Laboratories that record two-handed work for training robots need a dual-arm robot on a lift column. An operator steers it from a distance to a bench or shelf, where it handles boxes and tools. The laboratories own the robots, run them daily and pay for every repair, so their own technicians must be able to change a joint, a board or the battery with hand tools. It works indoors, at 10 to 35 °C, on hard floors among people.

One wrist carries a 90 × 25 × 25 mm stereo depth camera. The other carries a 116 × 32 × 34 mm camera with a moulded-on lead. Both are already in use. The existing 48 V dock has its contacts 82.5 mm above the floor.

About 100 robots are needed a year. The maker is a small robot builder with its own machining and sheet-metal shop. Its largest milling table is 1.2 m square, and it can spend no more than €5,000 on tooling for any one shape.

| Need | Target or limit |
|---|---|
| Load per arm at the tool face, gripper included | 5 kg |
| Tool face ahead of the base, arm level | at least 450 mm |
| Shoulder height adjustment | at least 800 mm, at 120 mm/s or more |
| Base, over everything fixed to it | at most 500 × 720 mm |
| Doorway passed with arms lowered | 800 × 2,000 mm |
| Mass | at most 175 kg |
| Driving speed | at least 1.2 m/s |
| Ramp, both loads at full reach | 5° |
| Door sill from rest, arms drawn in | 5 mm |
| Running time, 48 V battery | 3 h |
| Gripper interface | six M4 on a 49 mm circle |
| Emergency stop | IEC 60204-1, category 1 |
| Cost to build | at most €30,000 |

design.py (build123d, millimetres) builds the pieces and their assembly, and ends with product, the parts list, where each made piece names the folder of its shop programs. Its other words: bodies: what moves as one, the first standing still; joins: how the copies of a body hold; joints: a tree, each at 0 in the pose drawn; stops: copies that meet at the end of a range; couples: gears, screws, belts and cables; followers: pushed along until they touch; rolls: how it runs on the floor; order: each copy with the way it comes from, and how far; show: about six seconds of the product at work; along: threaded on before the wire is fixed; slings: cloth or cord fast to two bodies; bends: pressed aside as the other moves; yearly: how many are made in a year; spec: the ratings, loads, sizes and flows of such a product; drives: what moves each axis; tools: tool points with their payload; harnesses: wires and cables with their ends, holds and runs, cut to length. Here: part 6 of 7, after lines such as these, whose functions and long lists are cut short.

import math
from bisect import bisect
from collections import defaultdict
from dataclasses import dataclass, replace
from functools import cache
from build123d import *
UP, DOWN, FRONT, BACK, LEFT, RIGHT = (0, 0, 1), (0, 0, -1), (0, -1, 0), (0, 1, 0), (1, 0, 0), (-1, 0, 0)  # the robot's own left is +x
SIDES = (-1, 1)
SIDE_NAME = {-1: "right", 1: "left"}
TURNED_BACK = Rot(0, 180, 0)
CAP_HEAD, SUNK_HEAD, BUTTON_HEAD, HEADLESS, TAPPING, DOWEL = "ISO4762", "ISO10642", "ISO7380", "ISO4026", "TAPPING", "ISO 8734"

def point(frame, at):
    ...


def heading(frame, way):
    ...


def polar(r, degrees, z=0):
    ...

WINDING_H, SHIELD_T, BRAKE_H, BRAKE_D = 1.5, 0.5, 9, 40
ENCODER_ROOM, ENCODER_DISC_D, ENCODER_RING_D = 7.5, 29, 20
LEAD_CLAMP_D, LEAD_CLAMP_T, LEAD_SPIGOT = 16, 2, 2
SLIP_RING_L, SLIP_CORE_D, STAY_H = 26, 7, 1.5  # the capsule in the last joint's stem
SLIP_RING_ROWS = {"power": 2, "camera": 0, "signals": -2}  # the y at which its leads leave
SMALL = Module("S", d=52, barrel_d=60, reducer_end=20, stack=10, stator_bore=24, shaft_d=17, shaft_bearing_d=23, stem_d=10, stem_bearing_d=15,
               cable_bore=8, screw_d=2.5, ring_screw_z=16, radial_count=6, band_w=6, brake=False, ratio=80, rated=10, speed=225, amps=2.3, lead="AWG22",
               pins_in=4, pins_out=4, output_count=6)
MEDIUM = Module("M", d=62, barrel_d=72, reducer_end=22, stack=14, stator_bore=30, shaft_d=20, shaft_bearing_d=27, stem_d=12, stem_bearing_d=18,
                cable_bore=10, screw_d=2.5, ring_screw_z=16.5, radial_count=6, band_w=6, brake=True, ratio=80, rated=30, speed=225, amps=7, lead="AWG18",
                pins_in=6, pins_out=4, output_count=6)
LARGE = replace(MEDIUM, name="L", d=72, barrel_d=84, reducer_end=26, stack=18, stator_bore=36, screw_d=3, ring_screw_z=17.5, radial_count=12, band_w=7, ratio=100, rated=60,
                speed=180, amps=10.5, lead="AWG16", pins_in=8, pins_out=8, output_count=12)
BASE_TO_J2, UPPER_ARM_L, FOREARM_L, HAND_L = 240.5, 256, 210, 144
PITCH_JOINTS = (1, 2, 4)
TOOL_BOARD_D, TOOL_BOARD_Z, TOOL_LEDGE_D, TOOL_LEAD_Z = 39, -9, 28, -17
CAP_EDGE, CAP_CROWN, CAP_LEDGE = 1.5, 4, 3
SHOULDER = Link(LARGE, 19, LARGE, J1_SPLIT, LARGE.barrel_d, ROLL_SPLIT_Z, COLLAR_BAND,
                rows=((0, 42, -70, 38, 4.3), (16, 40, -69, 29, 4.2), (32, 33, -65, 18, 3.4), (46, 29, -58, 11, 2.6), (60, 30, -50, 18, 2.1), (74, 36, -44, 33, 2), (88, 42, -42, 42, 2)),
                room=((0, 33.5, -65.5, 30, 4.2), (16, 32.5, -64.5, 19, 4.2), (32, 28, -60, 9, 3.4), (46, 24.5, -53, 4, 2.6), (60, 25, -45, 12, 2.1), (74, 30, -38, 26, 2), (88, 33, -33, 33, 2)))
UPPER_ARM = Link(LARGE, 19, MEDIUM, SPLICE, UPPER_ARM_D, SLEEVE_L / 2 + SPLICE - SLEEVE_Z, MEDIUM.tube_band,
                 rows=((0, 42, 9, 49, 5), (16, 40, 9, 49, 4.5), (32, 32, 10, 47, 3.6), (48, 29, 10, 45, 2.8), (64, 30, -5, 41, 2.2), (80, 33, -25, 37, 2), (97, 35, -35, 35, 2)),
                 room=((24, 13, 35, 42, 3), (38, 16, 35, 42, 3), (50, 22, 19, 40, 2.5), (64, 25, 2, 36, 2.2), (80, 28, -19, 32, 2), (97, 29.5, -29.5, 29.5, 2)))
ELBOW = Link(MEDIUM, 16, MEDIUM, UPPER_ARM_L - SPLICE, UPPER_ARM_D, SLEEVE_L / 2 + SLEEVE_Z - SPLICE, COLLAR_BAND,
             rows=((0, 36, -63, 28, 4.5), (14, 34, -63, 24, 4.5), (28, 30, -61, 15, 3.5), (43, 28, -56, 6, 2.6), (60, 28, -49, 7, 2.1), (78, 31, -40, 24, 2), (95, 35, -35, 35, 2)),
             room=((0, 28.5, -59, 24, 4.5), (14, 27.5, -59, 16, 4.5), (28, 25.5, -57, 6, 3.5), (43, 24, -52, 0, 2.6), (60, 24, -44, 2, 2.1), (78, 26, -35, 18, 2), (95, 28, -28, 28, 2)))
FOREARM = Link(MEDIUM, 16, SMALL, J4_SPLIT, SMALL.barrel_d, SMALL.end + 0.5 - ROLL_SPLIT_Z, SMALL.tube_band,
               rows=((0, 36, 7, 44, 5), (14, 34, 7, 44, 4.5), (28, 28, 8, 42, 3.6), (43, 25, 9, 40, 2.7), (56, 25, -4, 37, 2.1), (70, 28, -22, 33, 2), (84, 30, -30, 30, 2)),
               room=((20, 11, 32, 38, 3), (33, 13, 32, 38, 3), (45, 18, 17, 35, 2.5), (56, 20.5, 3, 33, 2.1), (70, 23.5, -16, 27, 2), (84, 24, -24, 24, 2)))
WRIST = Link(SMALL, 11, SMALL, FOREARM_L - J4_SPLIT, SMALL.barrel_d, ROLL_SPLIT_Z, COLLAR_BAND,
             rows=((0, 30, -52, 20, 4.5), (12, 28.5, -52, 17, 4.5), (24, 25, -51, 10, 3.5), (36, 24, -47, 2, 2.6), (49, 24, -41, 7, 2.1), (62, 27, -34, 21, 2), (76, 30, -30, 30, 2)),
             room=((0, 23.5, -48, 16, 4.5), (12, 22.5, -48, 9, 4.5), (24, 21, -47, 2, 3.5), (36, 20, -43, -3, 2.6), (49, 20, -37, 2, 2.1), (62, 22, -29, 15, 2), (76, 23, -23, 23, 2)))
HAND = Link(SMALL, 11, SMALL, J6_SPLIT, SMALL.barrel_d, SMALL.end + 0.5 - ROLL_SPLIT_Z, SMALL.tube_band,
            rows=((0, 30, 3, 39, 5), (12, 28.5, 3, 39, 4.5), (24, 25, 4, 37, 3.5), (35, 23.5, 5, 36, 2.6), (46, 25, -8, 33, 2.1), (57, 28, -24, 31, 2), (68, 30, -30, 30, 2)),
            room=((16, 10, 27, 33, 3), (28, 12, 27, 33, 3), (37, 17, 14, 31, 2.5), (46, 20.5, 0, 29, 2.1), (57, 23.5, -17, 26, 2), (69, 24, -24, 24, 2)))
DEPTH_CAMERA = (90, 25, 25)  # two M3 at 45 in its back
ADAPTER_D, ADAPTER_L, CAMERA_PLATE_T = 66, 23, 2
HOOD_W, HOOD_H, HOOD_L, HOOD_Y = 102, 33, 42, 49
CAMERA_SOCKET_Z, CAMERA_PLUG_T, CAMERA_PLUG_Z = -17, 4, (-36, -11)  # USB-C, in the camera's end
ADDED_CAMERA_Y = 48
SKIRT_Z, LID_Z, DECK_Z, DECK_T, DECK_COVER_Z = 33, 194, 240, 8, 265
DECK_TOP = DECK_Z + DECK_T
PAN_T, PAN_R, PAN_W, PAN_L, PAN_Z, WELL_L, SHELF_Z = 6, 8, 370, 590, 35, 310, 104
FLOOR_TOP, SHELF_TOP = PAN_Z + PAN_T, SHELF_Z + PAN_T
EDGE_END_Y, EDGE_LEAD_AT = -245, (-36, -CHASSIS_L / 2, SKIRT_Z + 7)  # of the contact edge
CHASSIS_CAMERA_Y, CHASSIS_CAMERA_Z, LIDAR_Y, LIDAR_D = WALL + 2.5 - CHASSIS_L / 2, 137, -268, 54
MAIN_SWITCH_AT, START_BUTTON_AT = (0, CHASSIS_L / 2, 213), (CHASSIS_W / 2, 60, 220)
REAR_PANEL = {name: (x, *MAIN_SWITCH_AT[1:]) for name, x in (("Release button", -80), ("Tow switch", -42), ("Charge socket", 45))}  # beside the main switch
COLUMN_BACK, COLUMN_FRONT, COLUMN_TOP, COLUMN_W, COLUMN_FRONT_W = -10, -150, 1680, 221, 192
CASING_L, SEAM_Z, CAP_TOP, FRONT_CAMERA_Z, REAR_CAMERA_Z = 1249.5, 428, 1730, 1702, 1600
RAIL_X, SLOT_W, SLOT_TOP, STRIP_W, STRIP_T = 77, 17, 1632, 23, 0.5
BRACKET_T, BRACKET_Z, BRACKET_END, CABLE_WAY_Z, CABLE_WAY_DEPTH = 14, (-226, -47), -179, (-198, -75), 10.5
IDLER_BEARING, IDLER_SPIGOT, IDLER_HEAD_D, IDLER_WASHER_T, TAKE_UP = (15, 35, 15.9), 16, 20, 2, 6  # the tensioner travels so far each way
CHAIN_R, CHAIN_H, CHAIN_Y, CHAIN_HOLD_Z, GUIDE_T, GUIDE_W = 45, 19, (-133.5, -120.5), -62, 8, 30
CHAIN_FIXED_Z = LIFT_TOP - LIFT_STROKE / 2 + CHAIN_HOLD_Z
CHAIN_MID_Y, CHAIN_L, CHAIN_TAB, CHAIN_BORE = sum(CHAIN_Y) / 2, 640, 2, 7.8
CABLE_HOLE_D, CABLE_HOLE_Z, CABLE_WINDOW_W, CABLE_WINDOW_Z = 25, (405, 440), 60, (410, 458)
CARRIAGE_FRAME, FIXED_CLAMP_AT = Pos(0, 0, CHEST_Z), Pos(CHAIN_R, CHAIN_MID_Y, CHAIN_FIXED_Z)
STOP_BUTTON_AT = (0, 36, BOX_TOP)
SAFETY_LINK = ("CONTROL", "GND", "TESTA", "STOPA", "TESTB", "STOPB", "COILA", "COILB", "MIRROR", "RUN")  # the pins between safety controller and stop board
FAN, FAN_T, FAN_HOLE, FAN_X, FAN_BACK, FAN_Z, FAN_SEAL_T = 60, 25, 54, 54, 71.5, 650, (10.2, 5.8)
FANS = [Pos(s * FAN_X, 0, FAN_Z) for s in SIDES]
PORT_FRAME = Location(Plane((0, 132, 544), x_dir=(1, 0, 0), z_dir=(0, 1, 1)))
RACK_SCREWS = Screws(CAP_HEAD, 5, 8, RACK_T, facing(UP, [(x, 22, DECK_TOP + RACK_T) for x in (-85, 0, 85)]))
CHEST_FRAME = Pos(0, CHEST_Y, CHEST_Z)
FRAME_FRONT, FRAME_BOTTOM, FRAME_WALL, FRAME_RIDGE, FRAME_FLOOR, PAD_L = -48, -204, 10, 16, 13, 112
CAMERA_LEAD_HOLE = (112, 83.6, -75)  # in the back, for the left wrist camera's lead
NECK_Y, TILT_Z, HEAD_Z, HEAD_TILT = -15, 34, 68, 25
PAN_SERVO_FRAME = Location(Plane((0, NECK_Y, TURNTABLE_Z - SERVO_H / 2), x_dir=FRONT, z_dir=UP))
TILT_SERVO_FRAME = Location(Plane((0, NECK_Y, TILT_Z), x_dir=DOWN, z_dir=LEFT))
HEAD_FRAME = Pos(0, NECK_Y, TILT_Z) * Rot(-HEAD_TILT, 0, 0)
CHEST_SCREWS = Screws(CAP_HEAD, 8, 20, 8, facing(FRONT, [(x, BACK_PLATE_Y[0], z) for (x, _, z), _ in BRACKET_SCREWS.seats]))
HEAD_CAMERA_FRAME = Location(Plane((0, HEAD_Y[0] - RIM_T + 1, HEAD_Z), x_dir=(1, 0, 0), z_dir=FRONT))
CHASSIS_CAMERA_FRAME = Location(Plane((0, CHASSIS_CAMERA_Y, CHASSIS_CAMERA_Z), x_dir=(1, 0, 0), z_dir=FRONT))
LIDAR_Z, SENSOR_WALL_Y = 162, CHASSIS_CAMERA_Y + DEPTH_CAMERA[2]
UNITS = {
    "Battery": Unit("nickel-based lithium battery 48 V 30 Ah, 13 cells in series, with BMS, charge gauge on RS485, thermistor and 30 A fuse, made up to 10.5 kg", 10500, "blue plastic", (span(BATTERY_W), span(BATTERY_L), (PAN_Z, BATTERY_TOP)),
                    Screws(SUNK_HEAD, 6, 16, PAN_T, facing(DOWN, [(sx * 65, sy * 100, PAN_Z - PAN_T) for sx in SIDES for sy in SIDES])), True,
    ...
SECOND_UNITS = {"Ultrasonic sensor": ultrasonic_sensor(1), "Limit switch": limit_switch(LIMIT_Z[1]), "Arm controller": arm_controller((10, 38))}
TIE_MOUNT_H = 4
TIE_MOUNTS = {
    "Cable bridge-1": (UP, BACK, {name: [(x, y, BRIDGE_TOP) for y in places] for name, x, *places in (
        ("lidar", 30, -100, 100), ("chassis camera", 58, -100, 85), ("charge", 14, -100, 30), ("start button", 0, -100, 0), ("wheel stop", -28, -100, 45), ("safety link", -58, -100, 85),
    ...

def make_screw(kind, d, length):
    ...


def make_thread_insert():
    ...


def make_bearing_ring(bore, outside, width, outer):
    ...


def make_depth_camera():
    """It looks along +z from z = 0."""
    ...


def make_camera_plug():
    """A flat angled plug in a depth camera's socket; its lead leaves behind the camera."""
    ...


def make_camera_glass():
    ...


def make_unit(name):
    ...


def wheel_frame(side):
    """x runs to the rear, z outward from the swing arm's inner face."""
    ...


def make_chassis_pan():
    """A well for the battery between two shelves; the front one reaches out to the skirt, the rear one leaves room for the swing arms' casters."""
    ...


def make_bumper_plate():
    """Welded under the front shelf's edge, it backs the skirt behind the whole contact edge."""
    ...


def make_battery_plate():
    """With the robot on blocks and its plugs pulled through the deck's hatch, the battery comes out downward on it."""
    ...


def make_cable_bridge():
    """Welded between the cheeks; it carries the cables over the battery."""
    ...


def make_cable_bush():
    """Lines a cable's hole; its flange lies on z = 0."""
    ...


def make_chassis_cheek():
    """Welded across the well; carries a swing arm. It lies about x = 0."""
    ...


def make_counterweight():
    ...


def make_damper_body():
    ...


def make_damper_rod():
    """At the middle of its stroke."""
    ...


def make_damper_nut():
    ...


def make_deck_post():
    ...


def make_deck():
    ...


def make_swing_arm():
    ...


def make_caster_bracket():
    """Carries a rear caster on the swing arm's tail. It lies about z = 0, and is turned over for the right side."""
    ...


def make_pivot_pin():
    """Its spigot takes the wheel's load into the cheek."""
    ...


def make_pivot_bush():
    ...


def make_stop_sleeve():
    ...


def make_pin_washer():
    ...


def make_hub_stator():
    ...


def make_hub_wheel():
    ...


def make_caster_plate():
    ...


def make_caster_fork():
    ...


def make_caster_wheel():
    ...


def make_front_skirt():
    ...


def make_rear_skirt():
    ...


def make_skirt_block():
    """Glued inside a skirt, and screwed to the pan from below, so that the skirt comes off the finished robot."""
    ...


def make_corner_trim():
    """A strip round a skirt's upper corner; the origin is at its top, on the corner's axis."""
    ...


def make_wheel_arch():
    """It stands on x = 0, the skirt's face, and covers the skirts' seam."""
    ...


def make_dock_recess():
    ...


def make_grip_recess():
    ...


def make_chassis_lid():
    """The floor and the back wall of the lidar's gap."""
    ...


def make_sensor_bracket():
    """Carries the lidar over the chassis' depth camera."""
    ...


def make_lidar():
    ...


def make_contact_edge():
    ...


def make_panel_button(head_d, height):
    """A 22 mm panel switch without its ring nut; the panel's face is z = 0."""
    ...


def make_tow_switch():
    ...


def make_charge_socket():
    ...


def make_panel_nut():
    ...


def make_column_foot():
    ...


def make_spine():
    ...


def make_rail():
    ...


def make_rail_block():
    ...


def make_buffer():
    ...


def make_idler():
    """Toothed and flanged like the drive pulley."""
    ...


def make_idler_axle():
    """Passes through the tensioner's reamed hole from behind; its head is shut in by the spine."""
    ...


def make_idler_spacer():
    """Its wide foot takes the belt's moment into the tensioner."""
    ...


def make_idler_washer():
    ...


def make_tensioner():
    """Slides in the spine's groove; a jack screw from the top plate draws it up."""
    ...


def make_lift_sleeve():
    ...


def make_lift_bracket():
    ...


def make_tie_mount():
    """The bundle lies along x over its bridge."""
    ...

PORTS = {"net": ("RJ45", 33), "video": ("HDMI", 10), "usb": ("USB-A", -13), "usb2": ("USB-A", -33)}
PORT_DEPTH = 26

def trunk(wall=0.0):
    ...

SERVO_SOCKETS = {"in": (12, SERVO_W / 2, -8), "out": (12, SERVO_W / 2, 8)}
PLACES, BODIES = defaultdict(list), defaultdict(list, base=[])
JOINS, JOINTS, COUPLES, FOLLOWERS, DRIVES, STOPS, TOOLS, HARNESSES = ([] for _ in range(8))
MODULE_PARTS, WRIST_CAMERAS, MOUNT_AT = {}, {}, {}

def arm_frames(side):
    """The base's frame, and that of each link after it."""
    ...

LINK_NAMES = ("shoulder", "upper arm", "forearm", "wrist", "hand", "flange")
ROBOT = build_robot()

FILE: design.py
# Rails
#   48 V, 30 A fuse: battery, main switch, fuse block; from there 24 V converter (20 A), wheel driver (15 A), 12 V converter (5 A), navigation computer (3 A).
#   Charging, 10 A: dock contacts or charge socket, charge switch (15 A fuse), battery. Both inlets are dead unless a charger feeds them. The lead on the battery
#     is always live, and bears the battery's own fuse. The navigation computer reads the battery's gauge and the charge switch's signal contact.
#   24 V 35 A: converter, stop board; behind its two relays the lift and each arm (10 A each; 6 A beyond the elbow, 2 A for the tool); before them
#     safety controller, fans and brake release (2 A). An arm's controller shares out 200 W, 8.3 A, among its joints; its wiring bears 10.5 A, and 17 A for a second.
#     What the drives give back goes through the converter into the battery, or, with the relays open or the battery full, into the brake chopper.
#   12 V 15 A: converter with fused outputs; main computer, arm controllers, Ethernet switch, both USB hubs, head servos.
#     The arm controllers pass 12 V on beside CAN, so that encoders and gate drivers stay awake without the 24 V.
# Drivers and inputs
#   Each arm joint and the lift: the module's own driver board, with the motor's and the brake's leads and both encoder chips; power and CAN go on
#     through its stem, at J6 by a slip ring, and end at the tool board. The right arm's controller also takes the lift's CAN and both limit switches.
#   Hub motors, their encoders and brakes: wheel driver, on CAN from the navigation computer, which takes lidar, chassis camera and ultrasonic sensors.
#   Wrist cameras: chest hub, each by a screened lead. Head servos: servo adapter on the chest hub. Head camera and voice module: main computer.
#     Column cameras: lower hub. Fans: stop board.
#   Stop button (two channels) and contact edge: safety controller. It drops RUN, and arms, lift and wheels brake under power. After 0.5 s it opens both
#     relays, after 1.5 s both torque inputs of the wheel driver, and the brakes of J1 to J3, lift and wheels close. J4 to J6 have none: their drivers short
#     the windings, and a loaded hand sinks slowly. Only the start button resets it, and only if both relays' mirror contacts have closed.
#   Release button: while it is held, 24 V from before the relays (FREE, 1 A for each arm controller) runs beside CAN and opens the brakes of J1 to J3 and the lift,
#     with no processor in the way; the axes sink against their shorted windings, and can be moved by hand.
#   Tow switch: the wheel driver opens both wheel brakes and gives no torque. With a flat battery, both work once the charger is plugged in.
FREE_LENGTHS = {
    "J1 power": [155, 110], "J1 signals": [155, 110], "J2 power": [125, 290], "J2 signals": [120, 290], "J3 power": [108, 170], "J3 signals": [103, 170],
    "J4 power": [115, 90], "J4 signals": [135, 95], "J5 power": [90, 160], "J5 signals": [90, 160], "J6 power": [30], "J6 signals": [28], "tool power": [25, 62], "tool signals": [25, 62],
    "J1 camera": [370, 33], "J2 camera": [170, 29], "J3 camera": [340, 23], "J4 camera": [145, 29], "J5 camera": [125, 18], "J6 camera": [70], "tool camera": [25, 75], "camera tail": [26],
    "wheel supply": [80], "navigation supply": [75], "wheel CAN": [120], "24 V feed": [215],
    "12 V feed": [190], "chassis net": [205], "right controller supply": [47], "right controller net": [130], "left controller supply": [95],
    "left controller net": [100], "switch supply": [190], "hub supply": [155], "computer supply": [170], "computer net": [170], "hub uplink": [180], "panel net": [205],
    "panel video": [230], "panel USB": [310], "panel hub USB": [270], "stop button": [430], "servo USB": [75], "tilt servo": [100], "arm power": [75, 58],
    "arm signals": [145], "lidar": [140, 202, 105], "chassis camera": [210, 187, 115], "right hub motor": [190, 95],
    "right ultrasonic sensor": [205, 170], "left hub motor": [190, 190], "left ultrasonic sensor": [205, 170], "low limit": [250, 55],
    "high limit": [295, 292, 292, 292, 117], "rear camera": [345, 292, 292, 292, 165], "front camera": [335, 292, 292, 292, 425], "lift supply": [160, 220, 39, 85],
    "lift CAN": [305, 90], "chain power": [260, 320, 316, 640, 235, 45, 65, 145, 180, 110, 40, 65, 170, 80, 100],
    "chain signals": [210, 320, 316, 640, 245, 120, 145, 150, 305, 125, 190, 160, 130, 45, 130, 45], "pan servo": [240, 100],
    "battery": [110, 85, 90], "charging": [205], "charge": [160, 135, 100], "contact edge": [305], "start button": [165, 105, 210], "wheel stop": [130, 150, 205],
    "safety link": [135, 195, 225, 300], "drive supply": [360], "brake chopper": [95], "fan": [60], "controller stop": [320],
    "charge socket": [145, 125, 270], "charger signal": [135, 105, 275], "battery gauge": [145], "tow switch": [110], "release button": [255, 290], "left camera": [625, 615, 585, 240],
}
LOOP_H = (40, 16, 16, 22, 16, 16)  # how far the leads loop up behind each joint's board before they enter its stem
CHEST_FITTED = f"Cap screw {CHEST_SCREWS.size}-{len(PLACES[f'Cap screw {CHEST_SCREWS.size}'])}"
RACK_FITTED = f"Cap screw {RACK_SCREWS.size}-{len(RACK_SCREWS.seats)}"
CAN = (("CANH", "yellow", 0.05), ("CANL", "blue", 0.05), ("LOGIC", "orange", 0.3), ("FREE", "violet", 0.5))
PATCH_CABLE, USB_CABLE = {"kind": "Cat6 slim patch cable", "d": 3.8}, {"kind": "USB cable", "d": 3.5, "amps": 0.7}


def harness(name, after, ends, runs, holds=None, **contents):
    """A run lists its ends and holds, with points between them, and may close with further words; FREE_LENGTHS has its lengths."""
    lengths, laid = iter(FREE_LENGTHS.get(name) or FREE_LENGTHS.get(name.split(" ", 1)[-1], ())), []
    for run in runs:
        *stations, words = run if isinstance(run[-1], dict) else (*run, {})
        via = [item for station in stations[:-1] for item in ([station, next(lengths, 0)] if isinstance(station, str) else [station])]
        laid.append({"via": [*via, stations[-1]], **words})
    HARNESSES.append({"name": name, "after": after, "ends": ends, "holds": holds or {}, "runs": laid, **contents})


def between(a, b, wires=(), cable=None):
    """wires: net, pin at a, pin at b, size and colour, amps."""
    return {"wires": [[net, f"{a}.{p}", f"{b}.{q}", *rest] for net, p, q, *rest in wires], "cables": [{**cable, "from": a, "to": b}] if cable else []}


def lead(name, after, a, b, way=(), wires=(), cable=None, holds=None, **words):
    """A harness without branches."""
    harness(name, after, {"a": a, "b": b}, [("a", *way, "b", words)], holds, **between("a", "b", wires, cable))


def jacketed(kind, d, nets, first_pins=(1, 1)):
    return {"kind": kind, "d": d, "cores": [[net, *(str(pin + k) for pin in first_pins), colour, amps] for k, (net, colour, amps) in enumerate(nets)]}


def cord(net, mm2, d, amps):
    return jacketed(f"2x{mm2} cable", d, (("GND", "black", amps), (net, "red", amps)))


CAN_CABLE = jacketed("4x0.08 twisted robot cable", 2.2, CAN)


def power(count, size, amps, net="+24V", pins=None):
    """24 V on so many wires side by side; pins: how many the first plug has, if more."""
    first = ((pins or count) - count) // 2
    return [(name, first + k + 1, k + 1, f"{size} {colour}", round(2 * amps / count, 2)) for k in range(count) for name, colour in [(net, "red") if 2 * k < count else ("GND", "black")]]


def splice(at, along, row, body, frame=Location()):
    """Soldered, each wire in its own shrink sleeve."""
    return {"by": "splice", "body": body, "at": point(frame, at), "along": heading(frame, along), "row": heading(frame, row)}


def module_feed(name, after, source, joint, board, before, beyond, net="+24V", holds=None, **words):
    """Two wires bring the 24 V to a splice; from there one goes to each contact of a large module's plug."""
    pigtail = [(pole, 1 if pole == "GND" else 2, *rest) for pole, _, *rest in power(LARGE.pins_in, "AWG22 PTFE", LARGE.amps)]
    harness(name, after, {"a": source, "splice": joint, "b": on_board(board, "J1")}, [("a", *before, "splice"), ("splice", *beyond, "b", words)], holds,
            wires=between("a", "splice", supply(net, "AWG16 silicone", LARGE.amps))["wires"] + between("splice", "b", pigtail)["wires"])


def terminal(on, by, at, out, row, frame=Location(), **words):
    return {"on": on, "by": by, "at": point(frame, at), "out": heading(frame, out), "row": heading(frame, row), **words}


def plug(unit, socket, copy=1, frame=Location(), **words):
    return terminal(f"{unit}-{copy}", *(UNITS, SECOND_UNITS)[copy - 1][unit].sockets[socket], frame, **words)


def camera_plug(copy, frame, **words):
    """The lead leaves a depth camera's angled plug toward the camera's middle."""
    at = (DEPTH_CAMERA[0] / 2, 0, CAMERA_PLUG_Z[0] + 3)
    return terminal(copy.replace("Camera plug", "Depth camera"), "USB-C", at, RIGHT, BACK, frame, drawn=copy, **words)


def on_board(board, ref, **words):
    return {"board": board, "ref": ref, **words}


def hold(at, along, frame=Location(), **words):
    return {"at": point(frame, at), "along": heading(frame, along), **words}


def ties(host, name, d, frame=Location(), **words):
    """The holds of a bundle d across, on its mounts."""
    out, along, places = TIE_MOUNTS[host]
    return {MOUNT_AT[at].lower(): hold(Vector(at) + Vector(out) * (TIE_MOUNT_H + d / 2), along, frame, tie=MOUNT_AT[at], **words) for at in places[name]}


def points(frame, *places):
    return [point(frame, at) for at in places]


def supply(net, size, amps):
    return [("GND", 1, 1, f"{size} black", amps), (net, 2, 2, f"{size} red", amps)]


def signals(nets, size):
    return [(net, pin, pin, f"{size} {colour}", amps) for pin, (net, colour, amps) in enumerate(nets, 1)]


def wire_module(name):
    """The leads of motor and brake go up through the board's holes, and are soldered on its top."""
    parts = MODULE_PARTS[name]
    m, frame, board = parts["size"], parts["frame"], parts["board"]
    below, by_the_wall = heading(frame, DOWN), points(frame, (1 - m.lead_r, 0, m.chamber - 3), (-0.8 - m.lead_r, 0, m.encoder + 2))
    FREE_LENGTHS.update({f"{name} motor": [m.board - m.stator_end], f"{name} brake": [round(math.hypot(ENCODER_ROOM, m.lead_r - BRAKE_D / 2 + 1)) + 2]})
    lead(f"{name} motor", board, terminal(parts["stator"], "lead", (1 - m.lead_r, 0, m.stator_end), UP, BACK, frame, pitch=2.1 if m.brake else 1.2), on_board(board, "J5", out=below), by_the_wall,
         signals([(f"PH{phase}", colour, m.amps) for phase, colour in zip("ABC", ("red", "white", "black"))], f"{m.lead} PTFE"), dressed=True, **({"cover": "sleeve"} if m.brake else {}))
    if m.brake:
        lead(f"{name} brake", board, terminal(parts["brake"], "lead", polar(BRAKE_D / 2 - 1, m.BRAKE_LEAD, m.encoder - 0.5), UP, polar(1, m.BRAKE_LEAD - 90), frame, pitch=3),
             on_board(board, "J6", out=below), wires=signals((("COIL", "red", 0.17), ("BRAKE", "blue", 0.17)), "AWG28 PTFE"))


def way_through(link, frame, x):
    """Along the middle of a link's room, from its pitch axis outward; in a barrel, behind the module first."""
    if link.room[0][0]:
        return points(frame, (x, sum(link.room[0][2:4]) / 2, 9), *[(x, (back + front) / 2, z) for z, _, back, front, _ in link.room[1:4]])
    return points(frame, *[(x, back + gap, z) for (z, _, back, *_), gap in zip(link.room[2:], (5, 11, 26))])


def way_on(k, frames, x, spare=False):
    """From the output of joint k to the next module. A spare loop under the cap lets a wrist module be plugged in before it enters its tube."""
    if k in (0, 3):
        return way_through((SHOULDER, WRIST)[k > 0], frames[k + 1] * TURNED_BACK, x)[::-1]
    if k == 1:
        return way_through(UPPER_ARM, frames[2], x) + way_through(ELBOW, frames[2] * Pos(0, 0, UPPER_ARM_L) * TURNED_BACK, x)[::-1]
    link = FOREARM if k == 2 else HAND
    r, y = link.pitch.d / 2 - 13, sum(link.room[0][2:4]) / 2
    loop = [(math.copysign(u * r, x), y, v * r) for u, v in ((0.2, -0.8), (0.7, -1), (1, -0.3), (0.8, 0.4))]
    return points(frames[k + 1], *loop * spare) + way_through(link, frames[k + 1], x)[spare:]


def lead_seat(parts, kind):
    x, y, _ = parts["size"].lead_seats[kind]
    return hold((x, y, (LEAD_SPIGOT - LEAD_CLAMP_T) / 2), UP, parts["output"], by=parts["clamp"])


def slip_ring_leads(parts, kind):
    """Where they leave the core, which stands with the board, and the case, which turns with the stem."""
    y = SLIP_RING_ROWS[kind]
    return (terminal(parts["core"], "lead", (0, y, SMALL.mouth), UP, LEFT, parts["frame"], pitch=1.1),
            terminal(parts["case"], "lead", (0, y, SMALL.stem_end - SLIP_RING_L), DOWN, LEFT, parts["output"], pitch=1.1))


def wire_arm(side):
    who, frames, copy = SIDE_NAME[side], arm_frames(side), SIDES.index(side) + 1
    names = [f"{who} J{k}" for k in range(1, 7)]
    supplies = (power(LARGE.pins_out, "AWG24 PTFE", LARGE.amps), power(MEDIUM.pins_in, "AWG24 PTFE", 8.3, pins=LARGE.pins_out), power(SMALL.pins_in, "AWG24 flex", 6, "WRIST>+24V"),
                power(SMALL.pins_in, "AWG24 flex", 6), power(SMALL.pins_in, "AWG24 flex", SMALL.amps + 1.5), power(SMALL.pins_out, "AWG26 flex", 1.5))
    pair = jacketed("2x0.05 twisted pair robot cable", 0.95, CAN[:2])
    for k, name in enumerate(names):
        wire_module(name)
        parts, beyond = MODULE_PARTS[name], MODULE_PARTS.get(f"{who} J{k + 2}")
        m = parts["size"]
        beside_pair = signals(CAN, "AWG30 flex")[2:3 + beyond["size"].brake] if beyond else ()
        contents = {"power": between("a", "b", supplies[k]), "signals": between("a", "b", beside_pair, pair)}
        for kind, s, inlet, outlet in (("power", 1, "J1", "J3"), ("signals", -1, "J2", "J4")):
            r, angle = m.sockets[outlet]
            source, face = on_board(parts["board"], outlet), {"face": lead_seat(parts, kind)}
            loop = point(parts["frame"], polar(r / 2, angle, m.board + LOOP_H[k] + s))
            if beyond:
                harness(f"{name} {kind}", parts["clamp"], {"a": source, "b": on_board(beyond["board"], inlet, fitted_in_place=True)},
                        [("a", loop, point(parts["frame"], (0, s * (m.seat_y - 0.3), m.mouth)), "face"), ("face", *way_on(k, frames, -6 * s, True), "b", {"cover": "ties"} if k == 1 else {})],
                        face, **contents[kind])
            else:  # no wire bears the last joint's two turns in so short a stem
                core, case = slip_ring_leads(parts, kind)
                onward = points(parts["output"], *[polar(r, s * 90 + turn, z) for r, turn, z in ((8, 25, -6), (15, 70, -6), (15, 130, -7))])
                harness(f"{name} {kind}", parts["clamp"], {"a": {**source, "fitted_in_place": True}, "b": core}, [("a", loop, "b")], **contents[kind])
                harness(f"{who} tool {kind}", parts["clamp"], {"a": case, "b": on_board(f"Tool board-{copy}", inlet, fitted_in_place=True)}, [("a", "face"), ("face", *onward, "b")],
                        face, **contents[kind])

    # the arm's two leads end in the chest's frame
    first = MODULE_PARTS[names[0]]
    module_feed(f"{who} arm power", first["clamp"], arm_plug(side, "power", BACK, f"chain power.{who}"), splice((0, 5, 20), UP, LEFT, "chest", frames[0]), first["board"],
                points(frames[0], (0, 5, -FRAME_WALL)), ())
    lead(f"{who} arm signals", first["clamp"], on_board(first["board"], "J2"), arm_plug(side, "signals", BACK, f"chain signals.{who}"),
         points(frames[0], (0, -5, 20), (0, -5, -FRAME_WALL)), cable=CAN_CABLE)


def arm_plug(side, kind, out, mates):
    by, at = {"power": ("XT30 2", (side * 24, -8, -180)), "signals": ("JST PH 4", (side * 12, -28, -152))}[kind]
    out = Vector(out) * (-1 if kind == "power" else 1)
    return {"by": by, "body": "chest", "at": point(CHEST_FRAME, at), "out": tuple(out), "row": LEFT, "mates": mates, "after": CHEST_FITTED, "keyed": "by length"}


def camera_joint_plugs(k, frames):
    """The plug pair beyond joint k, under an ear's cap or in a barrel's neck: the half on the lead that arrives, and the half on the lead that goes on."""
    link, frame = (SHOULDER, UPPER_ARM, FOREARM, WRIST, HAND)[k], frames[k + 1]
    if k in PITCH_JOINTS:
        at, onward, row = (0, sum(link.room[0][2:4]) / 2, link.pitch.d / 2 - 10), Vector(UP), LEFT
    else:
        z, _, back, *_ = link.room[4]
        frame, at, onward, row = frame * TURNED_BACK, (0, back + 26, z), Vector(0, -1, -1).normalized(), Vector(0, 1, -1).normalized()
    return [{"by": "PicoBlade 5", "body": f"right {LINK_NAMES[k]}", "at": point(frame, at), "out": heading(frame, onward * way), "row": heading(frame, row), "mates": mates,
             "after": f"@right J{k + 2} module", "fitted_in_place": way < 0} for way, mates in ((-1, f"right J{k + 2} camera.a"), (1, f"right J{k + 1} camera.b"))]


def wire_right_camera():
    """A screened pair and two supply wires, one length to each module, laid before its clamp is shut; each plug's fifth pin takes the screen."""
    frames, source = arm_frames(-1), plug("Chest hub", "right", frame=CHEST_FRAME, fitted_in_place=True)
    wires = [("+5V", 1, 1, "AWG26 flex red", 0.7), ("GND", 4, 4, "AWG26 flex black", 0.7)]
    pair = jacketed("2x0.05 screened twisted pair robot cable", 1.2, (("USB-", "white", 0.02), ("USB+", "green", 0.02)), (2, 2))
    way = points(CHEST_FRAME, (-40, 0, -213), (-40, -55, -203), (-38, -40, -176)) + points(frames[0], (5, 0, -FRAME_WALL - 4), (3, 0, 30))
    for k in range(5):
        parts, onward, (arrives, goes_on) = MODULE_PARTS[f"right J{k + 1}"], way_on(k, frames, 0), camera_joint_plugs(k, frames)
        lead(f"right J{k + 1} camera", parts["clamp"], source, arrives, [*way, point(parts["frame"], (2, -1, parts["size"].mouth + 2)), "face"], wires, pair, {"face": lead_seat(parts, "camera")})
        source, way = goes_on, onward[1:]
    parts = MODULE_PARTS["right J6"]
    core, case = slip_ring_leads(parts, "camera")
    lead("right J6 camera", parts["clamp"], source, core, way, wires, pair)
    arrives, tail = ({"by": "PicoBlade 5", "body": "right flange", "at": point(frames[6], (20, 40, -32)), "out": heading(frames[6], out), "row": heading(frames[6], BACK), "mates": mates,
                      "fitted_in_place": out == RIGHT, "after": WRIST_CAMERAS[-1]} for out, mates in ((RIGHT, "right camera tail.a"), (LEFT, "right tool camera.b")))
    lead("right tool camera", parts["clamp"], case, arrives, ["face", *points(frames[6], (0, 18, TOOL_LEAD_Z), (0, 29, TOOL_LEAD_Z), (1, 34, -26), (6, 39, -32))], wires, pair,
         {"face": lead_seat(parts, "camera")})
    lead("right camera tail", WRIST_CAMERAS[-1], tail, camera_plug(WRIST_CAMERAS[-1], frames[6] * Pos(0, HOOD_Y)), (), wires, pair)


def wire_left_camera():
    """The added camera's own lead is taped outside the arm, with loops for wrist and shoulder."""
    frames, d = arm_frames(1), 3
    holds = {"forearm": hold((0, -(FOREARM.tube_d + d) / 2, 98), DOWN, frames[3], by="tape", on="Forearm-2"),
             "cap": hold((26, UPPER_ARM.cap_seat + CAP_CROWN + d / 2 - 1, 12), DOWN, frames[2], by="tape", on="Joint cap L-2"), **ties("Chest plate-1", "left camera", d, CHEST_FRAME)}
    tie = list(holds)[-1]
    way = [*points(frames[3], (-75, 25, 350), (-105, -10, 440), (-110, -45, 380), (-45, -45, 230), (-12, -40, 150)), "forearm",
           *points(frames[3], (10, -70, 40)), *points(frames[2], (46, -50, 250), (42, 20, 222), (0, 36, 196), (-39, 5, 170), (-15, -40, 135), (38, -15, 95), (38, 42, 50)), "cap",
           *points(frames[2], (32, 45, -32), (30, -10, -42), (0, -82, -20)), *points(CHEST_FRAME, (205, 125, -40), (175, 150, -95), (128, 130, -88), CAMERA_LEAD_HOLE, (98, 58, -85)), tie,
           *points(CHEST_FRAME, (104, 58, -185), (80, 25, -212), (30, -8, -210))]
    lead("left camera", "Chest back-1", terminal(WRIST_CAMERAS[1], "mould", (0, ADDED_CAMERA_Y + 13, CAMERA_PLATE_T), DOWN, LEFT, frames[6]), plug("Chest hub", "left", frame=CHEST_FRAME), way,
         cable={**USB_CABLE, "kind": "USB robot cable", "d": d}, holds=holds)


def behind_panel(piece, pitch=6):
    x, y, z = REAR_PANEL.get(piece, MAIN_SWITCH_AT)
    return terminal(f"{piece}-1", "ferrule", (x, y - 34, z), FRONT, LEFT, pitch=pitch)


def wire_chassis():
    after, nav = "Wheel arch-2", "Navigation computer"
    harness("battery", after, {"battery": plug("Battery", "out"), "fuses": plug("Fuse block", "in"), "switch": behind_panel("Main switch", 9)},
            [("battery", "fork"), ("fork", "switch"), ("fork", "fuses")], {"fork": hold((-10, 190, MAIN_SWITCH_AT[2]), BACK)},
            wires=[["BATTERY", "battery.2", "switch.1", "AWG12 silicone red", 28], ["+48V", "switch.2", "fuses.2", "AWG12 silicone red", 28],
                   ["GND", "battery.1", "fuses.1", "AWG12 silicone black", 28]])
    lead("charging", after, plug("Charging contacts", "out"), plug("Charge switch", "in", keyed="by length"), [(20, -210, 86), (22, -195, SHELF_TOP), (45, -205, 160)], supply("DOCK", "AWG16 silicone", 10))
    lead("battery gauge", after, plug("Battery", "gauge"), plug(nav, "gauge"), [(12, 140, 186), (44, 190, 182)],
         cable=jacketed("3x0.14 twisted cable", 2.8, (("A", "white", 0.02), ("B", "green", 0.02), ("GND", "black", 0.02))))
    lead("tow switch", after, behind_panel("Tow switch"), plug("Wheel driver", "tow"), [(-48, 240, 200)], cable=jacketed("2x0.25 cable", 2.8, (("TOW", "white", 0.01), ("GND", "black", 0.01))))
    lead("wheel supply", after, plug("Fuse block", "wheels"), plug("Wheel driver", "power"), wires=supply("+48V", "AWG16 silicone", 8))
    lead("navigation supply", after, plug("Fuse block", "nav"), plug(nav, "power"), cable=cord("+48V", 0.34, 3.2, 1))
    lead("wheel CAN", after, plug(nav, "can"), plug("Wheel driver", "can"), cable=jacketed("2x0.08 twisted pair robot cable", 1.8, CAN[:2]))
    lead("contact edge", after, terminal("Contact edge-1", "lead", EDGE_LEAD_AT, BACK, LEFT, pitch=1.5), plug("Safety controller", "edge", fitted_in_place=True),
         [(-10, -240, 50), (14, -195, SHELF_Z), (-15, -215, 155)], cable=jacketed("2x0.14 cable", 2.8, (("EDGE", "white", 0.01), ("GND", "black", 0.01))))

    def over_the_battery(name, d, a, b, before, beyond, **contents):
        holds = ties("Cable bridge-1", name, d)
        lead(name, after, a, b, [*before, *holds, beyond], holds=holds, **contents)

    over_the_battery("lidar", 3.8, terminal("Lidar-1", "Micro-Fit 2x4", (0, LIDAR_Y + 31, LIDAR_Z + 14), BACK, LEFT), plug(nav, "lidar"), [], (52, 156, 180),
                     cable={"kind": "Cat6 slim cable with supply", "d": 3.8, "amps": 0.3})
    over_the_battery("chassis camera", 3.5, camera_plug("Camera plug-1", CHASSIS_CAMERA_FRAME), plug(nav, "camera"),
                     [(24, -255, 137), (45, -215, 140), (55, -140, 172)], (76, 160, 192), cable=USB_CABLE)
    over_the_battery("charge", 8, plug("Charge switch", "out"), plug("Battery", "charge", keyed="by gender"), [(60, -180, 178), (16, -135, 176)], (10, 75, 195), wires=supply("CHARGE", "AWG12 silicone", 10))
    over_the_battery("charge socket", 6, plug("Charge switch", "socket", keyed="alike"), behind_panel("Charge socket", 7), [(112, -185, 168), (76, -140, 174)], (62, 170, 208),
                     wires=supply("CHARGER", "AWG16 silicone", 10))
    over_the_battery("charger signal", 2.8, plug("Charge switch", "state"), plug(nav, "charger"), [(80, -165, 158), (46, -135, 172)], (66, 190, 192),
                     cable=jacketed("2x0.14 cable", 2.8, (("CHARGING", "white", 0.01), ("GND", "black", 0.01))))
    over_the_battery("start button", 2.8, plug("Safety controller", "reset"), terminal("Start button-1", "ferrule", (START_BUTTON_AT[0] - 34, *START_BUTTON_AT[1:]), RIGHT, BACK, pitch=6),
                     [(-45, -195, 170), (-3, -135, 172)], (60, 55, 210), cable=jacketed("2x0.25 cable", 2.8, (("RESET", "white", 0.01), ("CONTROL", "brown", 0.01))))
    over_the_battery("wheel stop", 3, plug("Safety controller", "wheels"), plug("Wheel driver", "stop"), [(-55, -170, 168), (-30, -130, 172)], (-55, 165, 195),
                     cable=jacketed("4x0.14 cable", 3, (("TORQUEA", "orange", 0.02), ("TORQUEB", "violet", 0.02), ("RUN", "white", 0.01), ("GND", "black", 0.05))))
    motor = [*((f"PH{phase}", f"{colour} 0.75 mm2", 4.5) for phase, colour in zip("ABC", ("yellow", "green", "blue"))),
             *((net, colour, 0.05) for net, colour in (("+5V", "red"), ("GND", "black"), ("A", "white"), ("B", "grey"), ("Z", "brown"))), ("BRAKE+", "pink", 0.5), ("BRAKE-", "violet", 0.5)]
    echo = (("+5V", "red", 0.03), ("GND", "black", 0.03), ("TRIGGER", "yellow", 0.01), ("ECHO", "white", 0.01))
    for k, (s, who) in enumerate(SIDE_NAME.items(), 1):
        over_the_battery(f"{who} hub motor", 6, terminal(f"Hub motor stator-{k}", "mould", (0, 0, 2), DOWN, LEFT, wheel_frame(s)), plug("Wheel driver", who, keyed="by length"),
                         [(s * 100, 10, 110), (s * 96, 45, 168)], (s * 14 - 68, 160, 176), cable=jacketed("10x0.14 robot cable", 6, motor))
        over_the_battery(f"{who} ultrasonic sensor", 3, plug("Ultrasonic sensor", "data", k), plug(nav, who, keyed="by length"), [(s * 160, -46, 178), (s * 138, -25, 184), (s * 128, 8, 200)],
                         (56 + 22 * s, 160, 178), cable=jacketed("4x0.14 cable", 3, echo))

def wire_control_box():
    after, stop, low, computer, switch, hub = RACK_FITTED, "Stop board-1", "Converter 12 V", "Main computer", "Ethernet switch", "Lower hub"
    early = "Wheel arch-2"  # what comes up through the hatch is plugged in the chassis before the deck goes on
    lead("24 V feed", early, plug("Fuse block", "24"), plug("Converter 24 V", "in", after=after), [(-50, 150, DECK_Z)], supply("+48V", "AWG14 silicone", 18))
    lead("12 V feed", early, plug("Fuse block", "12"), plug(low, "in", after=after), [(-32, 135, DECK_Z)], supply("+48V", "AWG18 silicone", 4))
    lead("chassis net", early, plug("Navigation computer", "net"), plug(switch, "chassis", after=after), [(55, 160, DECK_Z)], cable=PATCH_CABLE)
    below, above = ties("Cable bridge-1", "safety link", 5), ties("Converter 24 V-1", "safety link", 5, after=after)
    colours = ("red", "black", "brown", "orange", "grey", "violet", "yellow", "green", "blue", "white")
    lead("safety link", early, plug("Safety controller", "link"), on_board(stop, "J6", after=after),
         [(-90, -170, 178), (-62, -130, 174), *below, (-68, 130, 205), (-76, 120, DECK_TOP), *above, (-98, 84, 540), (-88, 66, 590)],
         cable=jacketed("10x0.14 cable", 5, [(net, colour, 0.4 if k < 2 else 0.08) for k, (net, colour) in enumerate(zip(SAFETY_LINK, colours))]), holds=below | above)
    tie = ties("Converter 24 V-1", "release button", 2.8, after=after)
    lead("release button", early, behind_panel("Release button"), on_board(stop, "J12", after=after), [(-76, 205, 224), (-66, 125, 285), *tie, (-66, 84, 540), (-72, 60, 578)],
         cable=jacketed("2x0.14 cable", 2.8, (("CONTROL", "red", 1.2), ("FREE", "violet", 1.2))), holds=tie)
    lead("drive supply", after, plug("Converter 24 V", "out"), on_board(stop, "J1"), [(-55, 125, 425), (75, 100, 480), (82, 70, 570)], supply("+24V", "AWG12 silicone", 28))
    lead("brake chopper", "Stop board-1", on_board(stop, "J11"), plug("Brake chopper", "bus"), [(-72, 38, 640), (-62, 18, 654)], supply("DRIVES", "AWG18 silicone", 8))
    for k, (s, who) in enumerate(SIDE_NAME.items(), 1):
        lead(f"{who} fan", after, terminal(f"Fan-{k}", "lead", (s * (FAN / 2 - 4), FAN_BACK - FAN_T, 20), FRONT, LEFT, FANS[k - 1], pitch=1.4), on_board(stop, f"J{8 + k}"), wires=supply("CONTROL", "AWG26", 0.1))
        lead(f"{who} controller stop", after, on_board(stop, f"J{6 + k}", keyed="alike"), plug("Arm controller", "stop", k), [(22 + 6 * s, 82, 565), (14 + 10 * s, 108, 440), (9 + 15 * s, 112, 370)],
             cable=jacketed("3x0.14 cable", 2.8, (("RUN", "white", 0.01), ("GND", "black", 0.01), (f"FREE{who.upper()}", "violet", 0.7))))
        lead(f"{who} controller supply", after, plug(low, who), plug("Arm controller", "power", k), wires=supply("+12V", "AWG22", 1))
        lead(f"{who} controller net", after, plug("Arm controller", "net", k), plug(switch, who), cable=PATCH_CABLE)
    lead("switch supply", after, plug(low, "switch"), plug(switch, "power"), [(8, 112, 316), (60, 122, 288)], cable=cord("+12V", 0.34, 3.2, 0.5))
    lead("hub supply", after, plug(low, "hub"), plug(hub, "power"), [(0, 125, 352)], cable=cord("+12V", 0.34, 3.2, 1.5))
    lead("computer supply", after, plug(low, "computer"), plug(computer, "power"), [(-20, 115, 410), (45, 85, 455)], cable=cord("+12V", 0.75, 4.5, 5))
    lead("computer net", after, plug(computer, "net"), plug(switch, "computer"), [(75, 90, 475), (86, 130, 430)], cable=PATCH_CABLE)
    lead("hub uplink", after, plug(computer, "hub"), plug(hub, "up"), [(58, 85, 505), (55, 128, 430)], cable=USB_CABLE)

    def port(name):
        return terminal("Port panel-1", PORTS[name][0], (PORTS[name][1], 0, -PORT_DEPTH), DOWN, LEFT, PORT_FRAME)

    lead("panel net", after, plug(switch, "panel"), port("net"), [(75, 150, 410), (36, 95, 470)], cable=PATCH_CABLE)
    lead("panel video", after, plug(computer, "video"), port("video"), [(90, 65, 510), (50, 88, 455), (12, 86, 480)], cable={"kind": "HDMI slim cable", "d": 3.6})
    lead("panel USB", after, plug(computer, "panel"), port("usb"), [(100, 50, 505), (45, 100, 442), (-10, 90, 475)], cable=USB_CABLE)
    lead("panel hub USB", after, plug(hub, "panel"), port("usb2"), [(35, 155, 350), (-33, 95, 470)], cable=USB_CABLE)
    x, y, z = STOP_BUTTON_AT
    slack = [(50, 48, 560), (62, 56, 480), (84, 58, 462), (98, 52, 500), (85, 58, 575), (25, 62, 606), (0, 42, 635)]  # lets the hood rise clear of the rack
    lead("stop button", after, on_board(stop, "J5"), terminal("Stop button-1", "ferrule", (x, y, z - 34), DOWN, LEFT, pitch=4), slack,
         cable=jacketed("4x0.25 cable", 3.6, [(net, colour, 0.01) for net, colour in zip(SAFETY_LINK[2:6], colours[2:])]))

    def up_the_duct(name, d, a, b, beyond=(), **contents):
        holds, x = ties("Spine-1", name, d), TIE_MOUNTS["Spine-1"][2][name][0][0]
        lead(name, "@column", {**a, "after": after}, b, [((x + a["at"][0]) / 2, 125, 415), (x, 70, 434), (x, 0, 438), *holds, *beyond], holds=holds, **contents)

    proximity = jacketed("3x0.08 sensor cable", 2, (("+12V", "brown", 0.02), ("GND", "blue", 0.02), ("LIMIT", "black", 0.01)))
    for k, which in enumerate(("low", "high"), 1):
        up_the_duct(f"{which} limit", 2, plug("Arm controller", which, keyed="by colour"), plug("Limit switch", "out", k), cable=proximity)
    up_the_duct("rear camera", 3.5, plug(hub, "rear"), plug("Rear camera", "usb"), cable=USB_CABLE)
    up_the_duct("front camera", 3.5, plug(hub, "front"), plug("Front camera", "usb"), [(20, -32, REAR_CAMERA_Z), (16, -28, COLUMN_TOP), (8, -70, 1712)], cable=USB_CABLE)

    lift = MODULE_PARTS["lift pulley"]["board"]
    wire_module("lift pulley")

    def through_the_spine(s):
        return [(7 * s, 0, 424), (7 * s, -47, CABLE_HOLE_Z[0])]

    def over_the_bracket(s, tie):
        return [*tie, (26 * s, -155, 380), (24 * s, -166, 353)]

    holds, tie = ties("Rack-1", "lift supply", 6), ties("Lift bracket-1", "lift supply", 4.5)
    module_feed("lift supply", after, on_board(stop, "J4", keyed="by label"), splice((-17, -95, 398), FRONT, LEFT, "base"), lift,
                [(-20, 48, 578), (22, 10, 550), *holds, (5, 25, 440), *through_the_spine(-1)], over_the_bracket(-1, tie), "LIFT>+24V", holds | tie, cover="braid")
    tie = ties("Lift bracket-1", "lift CAN", CAN_CABLE["d"])
    lead("lift CAN", after, plug("Arm controller", "lift", keyed="by colour"), on_board(lift, "J2"), [(4, 98, 400), (7, 70, 424), *through_the_spine(1), *over_the_bracket(1, tie)],
         cable=CAN_CABLE, holds=tie)


def wire_chain():
    """Two bundles rise along the guide, run through the energy chain, and pass through the right bracket into the chest."""
    def in_chest(unit, socket):
        return plug(unit, socket, frame=CHEST_FRAME, after=CHEST_FITTED)

    def chest(*places):
        return points(CHEST_FRAME, *places)

    def trunk(name, k, way_z):
        y, hole, tied = CHAIN_Y[k], CABLE_HOLE_Z[k], ties("Chain guide-1", name, CHAIN_BORE + 2)
        holds = {"box": hold((12 * k - 4, 30, 426 + 14 * k), BACK), "fixed": hold((CHAIN_R, y, CHAIN_FIXED_Z), UP, by="Fixed chain clamp-1"),
                 "moving": hold((-CHAIN_R, y, CHAIN_HOLD_Z - 18), UP, CARRIAGE_FRAME, by="Moving clamp saddle-1"), **tied}
        channel = BRACKET_T / 2 - CABLE_WAY_DEPTH / 2 - RAIL_X
        runs = [("box", (0, -47, hole), (25, y + 20, hole + 8), *tied, "fixed", {"cover": "braid"}), ("fixed", "moving", {"chain": True})]
        return holds, runs, points(CARRIAGE_FRAME, (-60, 10 * k - 124, way_z + 26), (channel, -136, way_z), (channel, BRACKET_END, way_z + 4 * k))

    holds, runs, bracket = trunk("chain power", 0, -185)
    on_rack = ties("Rack-1", "chain power", 8)
    harness("chain power", "Energy chain-1",
            {"left fuse": on_board("Stop board-1", "J2"), "right fuse": on_board("Stop board-1", "J3"), "12 V": plug("Converter 12 V", "chest"), "hub": in_chest("Chest hub", "power"),
             "servos": in_chest("Servo adapter", "power"), **{who: arm_plug(s, "power", FRONT, f"{who} arm power.a") for s, who in SIDE_NAME.items()}},
            [*runs, ("moving", *bracket, "chest", {"cover": "ties"}), ("left fuse", "board"), ("right fuse", "board"),
             ("board", (80, 30, 565), *on_rack, (65, 45, 440), (15, 55, 428), "box", {"cover": "braid"}), ("12 V", (-25, 100, 425), "box"), ("chest", "right"), ("chest", "left"),
             ("chest", *chest((0, -20, -180), (20, -57, -192)), "under"), ("under", "servos"), ("under", *chest((25, 5, -240)), "hub")],
            {**holds, **on_rack, "board": hold((15, 52, 585), LEFT), "chest": hold((-20, 40, -178), (1, -1, 0), CHEST_FRAME, body="chest"),
             "under": hold((42, -25, -220), BACK, CHEST_FRAME, body="chest")},
            wires=[*([net, f"{who} fuse.{pin}", f"{who}.{pin}", f"AWG16 silicone {colour}", LARGE.amps] for who in SIDE_NAME.values()
                     for net, pin, colour in (("GND", 1, "black"), (f"{who.upper()}>+24V", 2, "red"))),
                   *([net, f"12 V.{pin}", f"{end}.{pin}", f"AWG22 flex {colour}", 1] for end in ("servos", "hub") for net, pin, colour in (("GND", 1, "black"), ("+12V", 2, "yellow")))])

    holds, runs, bracket = trunk("chain signals", 1, -154)
    (tie,) = ties("Chest frame-1", "chain signals", 8.2, CHEST_FRAME, after=CHEST_FITTED).values()
    holds |= {"chest": tie, "front": hold((0, -57, -128), DOWN, CHEST_FRAME, body="chest")}
    usb = {"chest": in_chest("Chest hub", "up"), "voice": in_chest("Voice module", "usb"),
           "head": camera_plug("Camera plug-2", CHEST_FRAME * HEAD_FRAME * HEAD_CAMERA_FRAME)}
    ends = {f"{name} {side}": end for name in usb for side, end in (("port", plug("Main computer", name)), ("unit", usb[name]))}
    cables = [{**USB_CABLE, "kind": "USB robot cable", "from": f"{name} port", "to": f"{name} unit"} for name in usb]
    runs += [("moving", *bracket, *chest((-58, 61, -130), (-28, 57, -104)), "chest", {"cover": "ties"}),
             *((f"{name} port", (55 + 8 * k, 35, 470), (35, 55, 440), "box") for k, name in enumerate(("chest", "head", "voice"))),
             ("chest", *chest((18, 20, -88), (32, 14, -54), (14, 12, -24), (-2, NECK_Y + 22, 5)), *points(CHEST_FRAME * HEAD_FRAME, (0, 18, 45), (4, 2, 76), (22, -14, 78)), "head unit"),
             ("chest", *chest((2, 10, -100), (-6, -42, -102)), "front"), ("front", *chest((-25, -56, -190), (-42, -25, -215)), "chest unit"),
             ("front", *chest((-50, -55, -185), (-72, -38, -215)), "voice unit")]
    for k, (s, who) in enumerate(SIDE_NAME.items(), 1):
        ends |= {who: arm_plug(s, "signals", FRONT, f"{who} arm signals.b"), f"{who} CAN": plug("Arm controller", "can", k, keyed="by colour")}
        runs += [(f"{who} CAN", (12 + 6 * s, 95, 425), "box"), ("front", who)]
        cables.append({**CAN_CABLE, "from": f"{who} CAN", "to": who})
    harness("chain signals", "Energy chain-1", ends, runs, holds, cables=cables)

    def servo(k, socket):
        return terminal(f"Servo case-{k}", "JST PH 3", SERVO_SOCKETS[socket], BACK, UP, CHEST_FRAME * (PAN_SERVO_FRAME, TILT_SERVO_FRAME)[k - 1])

    bus, tie = (("GND", "black", 0.5), ("+12V", "red", 0.5), ("DATA", "white", 0.01)), ties("Chest frame-1", "pan servo", 2.4, CHEST_FRAME)
    lead("servo USB", "Voice module-1", plug("Chest hub", "servos", frame=CHEST_FRAME), plug("Servo adapter", "usb", frame=CHEST_FRAME), cable=USB_CABLE)
    lead("pan servo", "@neck", plug("Servo adapter", "bus", frame=CHEST_FRAME), servo(1, "in"), [*chest((50, -35, -212), (30, -55, -185), (22, -54, -112)), *tie, *chest((6, -24, -85), (30, -25, -65))],
         cable=jacketed("3x0.14 cable", 2.4, bus), holds=tie)
    lead("tilt servo", "Servo case-2", servo(1, "out"), servo(2, "out"), chest((24, -8, -24), (6, NECK_Y + 22, -8)), signals(bus, "AWG26 flex"))


wire_chassis()
wire_control_box()
wire_chain()
for arm_side in SIDES:
    wire_arm(arm_side)
wire_right_camera()
wire_left_camera()


def copies(piece, shape):
    return [at * shape for at in PLACES[piece]]


if __name__ == "__main__":
    assembly = Compound(children=[
        *copies("Chassis pan", make_chassis_pan()),  # Chassis pan
        *copies("Chassis cheek", make_chassis_cheek()),  # Chassis cheek
        *copies("Bumper plate", make_bumper_plate()),  # Bumper plate
        *copies("Caster bracket", make_caster_bracket()),  # Caster bracket
        *copies("Counterweight", make_counterweight()),  # Counterweight
        *copies("Damper body", make_damper_body()),  # Damper body
        *copies("Damper rod", make_damper_rod()),  # Damper rod
        *copies("Damper nut", make_damper_nut()),  # Damper nut
        *copies("Countersunk screw M8x25", make_screw(SUNK_HEAD, 8, 25)),  # Countersunk screw M8x25
        *copies("Cable bridge", make_cable_bridge()),  # Cable bridge
        *copies("Cable bush", make_cable_bush()),  # Cable bush
        *copies("Caster plate", make_caster_plate()),  # Caster plate
        *copies("Caster fork", make_caster_fork()),  # Caster fork
        *copies("Caster wheel", make_caster_wheel()),  # Caster wheel
        *copies("Cap screw M6x12", make_screw(CAP_HEAD, 6, 12)),  # Cap screw M6x12
        *copies("Swing arm", make_swing_arm()),  # Swing arm
        *copies("Pivot bush", make_pivot_bush()),  # Pivot bush
        *copies("Pivot pin", make_pivot_pin()),  # Pivot pin
        *copies("Stop sleeve", make_stop_sleeve()),  # Stop sleeve
        *copies("Hub motor stator", make_hub_stator()),  # Hub motor stator
        *copies("Hub motor wheel", make_hub_wheel()),  # Hub motor wheel
        *copies("Cap screw M5x20", make_screw(CAP_HEAD, 5, 20)),  # Cap screw M5x20
        *copies("Pin washer", make_pin_washer()),  # Pin washer
        *copies("Cap screw M6x20", make_screw(CAP_HEAD, 6, 20)),  # Cap screw M6x20
        *copies("Deck post", make_deck_post()),  # Deck post
        *copies("Cap screw M8x20", make_screw(CAP_HEAD, 8, 20)),  # Cap screw M8x20
        *copies("Fuse block", make_unit("Fuse block")),  # Fuse block
        *copies("Button screw M4x12", make_screw(BUTTON_HEAD, 4, 12)),  # Button screw M4x12
        *copies("Wheel driver", make_unit("Wheel driver")),  # Wheel driver
        *copies("Navigation computer", make_unit("Navigation computer")),  # Navigation computer
        *copies("Safety controller", make_unit("Safety controller")),  # Safety controller
        *copies("Charge switch", make_unit("Charge switch")),  # Charge switch
        *copies("Tie mount", make_tie_mount()),  # Tie mount
        *copies("Battery plate", make_battery_plate()),  # Battery plate
        *copies("Battery", make_unit("Battery")),  # Battery
        *copies("Countersunk screw M6x16", make_screw(SUNK_HEAD, 6, 16)),  # Countersunk screw M6x16
        *copies("Countersunk screw M6x12", make_screw(SUNK_HEAD, 6, 12)),  # Countersunk screw M6x12
        *copies("Sensor bracket", make_sensor_bracket()),  # Sensor bracket
        *copies("Lidar", make_lidar()),  # Lidar
        *copies("Cap screw M3x6", make_screw(CAP_HEAD, 3, 6)),  # Cap screw M3x6
        *copies("Depth camera", make_depth_camera()),  # Depth camera
        *copies("Camera glass", make_camera_glass()),  # Camera glass
        *copies("Camera plug", make_camera_plug()),  # Camera plug
        *copies("Cap screw M4x8", make_screw(CAP_HEAD, 4, 8)),  # Cap screw M4x8
        *copies("Front skirt", make_front_skirt()),  # Front skirt
        *copies("Rear skirt", make_rear_skirt()),  # Rear skirt
        *copies("Dock recess", make_dock_recess()),  # Dock recess
        *copies("Charging contacts", make_unit("Charging contacts")),  # Charging contacts
        *copies("Cap screw M3x8", make_screw(CAP_HEAD, 3, 8)),  # Cap screw M3x8
        *copies("Contact edge", make_contact_edge()),  # Contact edge
        *copies("Grip recess", make_grip_recess()),  # Grip recess
        *copies("Main switch", make_panel_button(36, 13)),  # Main switch
        *copies("Panel nut", make_panel_nut()),  # Panel nut
        *copies("Start button", make_panel_button(32, 15)),  # Start button
        *copies("Release button", make_panel_button(32, 13)),  # Release button
        *copies("Tow switch", make_tow_switch()),  # Tow switch
        *copies("Charge socket", make_charge_socket()),  # Charge socket
        *copies("Skirt block", make_skirt_block()),  # Skirt block
        *copies("Thread insert", make_thread_insert()),  # Thread insert
        *copies("Corner trim", make_corner_trim()),  # Corner trim
        *copies("Cap screw M4x12", make_screw(CAP_HEAD, 4, 12)),  # Cap screw M4x12
        *copies("Wheel arch", make_wheel_arch()),  # Wheel arch
        *copies("Chassis lid", make_chassis_lid()),  # Chassis lid
        *copies("Ultrasonic sensor", make_unit("Ultrasonic sensor")),  # Ultrasonic sensor
        *copies("Deck", make_deck()),  # Deck
        *copies("Countersunk screw M6x20", make_screw(SUNK_HEAD, 6, 20)),  # Countersunk screw M6x20
        *copies("Spine", make_spine()),  # Spine
        *copies("Rail", make_rail()),  # Rail
        *copies("Cap screw M4x20", make_screw(CAP_HEAD, 4, 20)),  # Cap screw M4x20
        *copies("Cap screw M5x16", make_screw(CAP_HEAD, 5, 16)),  # Cap screw M5x16
        *copies("Rail block", make_rail_block()),  # Rail block
        *copies("Buffer", make_buffer()),  # Buffer
        *copies("Cap screw M6x50", make_screw(CAP_HEAD, 6, 50)),  # Cap screw M6x50
        *copies("Limit switch", make_unit("Limit switch")),  # Limit switch
        *copies("Cap screw M3x30", make_screw(CAP_HEAD, 3, 30)),  # Cap screw M3x30
        *copies("Rear camera", make_unit("Rear camera")),  # Rear camera
        *copies("Cap screw M3x25", make_screw(CAP_HEAD, 3, 25)),  # Cap screw M3x25
        *copies("Idler", make_idler()),  # Idler
        *copies("Idler axle", make_idler_axle()),  # Idler axle
        *copies("Idler bearing inner ring", make_bearing_ring(*IDLER_BEARING, outer=False)),  # Idler bearing inner ring
        *copies("Idler bearing outer ring", make_bearing_ring(*IDLER_BEARING, outer=True)),  # Idler bearing outer ring
        *copies("Idler spacer", make_idler_spacer()),  # Idler spacer
        *copies("Idler washer", make_idler_washer()),  # Idler washer
        *copies("Button screw M8x20", make_screw(BUTTON_HEAD, 8, 20)),  # Button screw M8x20
        *copies("Tensioner", make_tensioner()),  # Tensioner
        *copies("Button screw M6x16", make_screw(BUTTON_HEAD, 6, 16)),  # Button screw M6x16
        *copies("Column foot", make_column_foot()),  # Column foot
        *copies("Cap screw M6x25", make_screw(CAP_HEAD, 6, 25)),  # Cap screw M6x25
        *copies("Lift bracket", make_lift_bracket()),  # Lift bracket
        *copies("Lift sleeve", make_lift_sleeve()),  # Lift sleeve
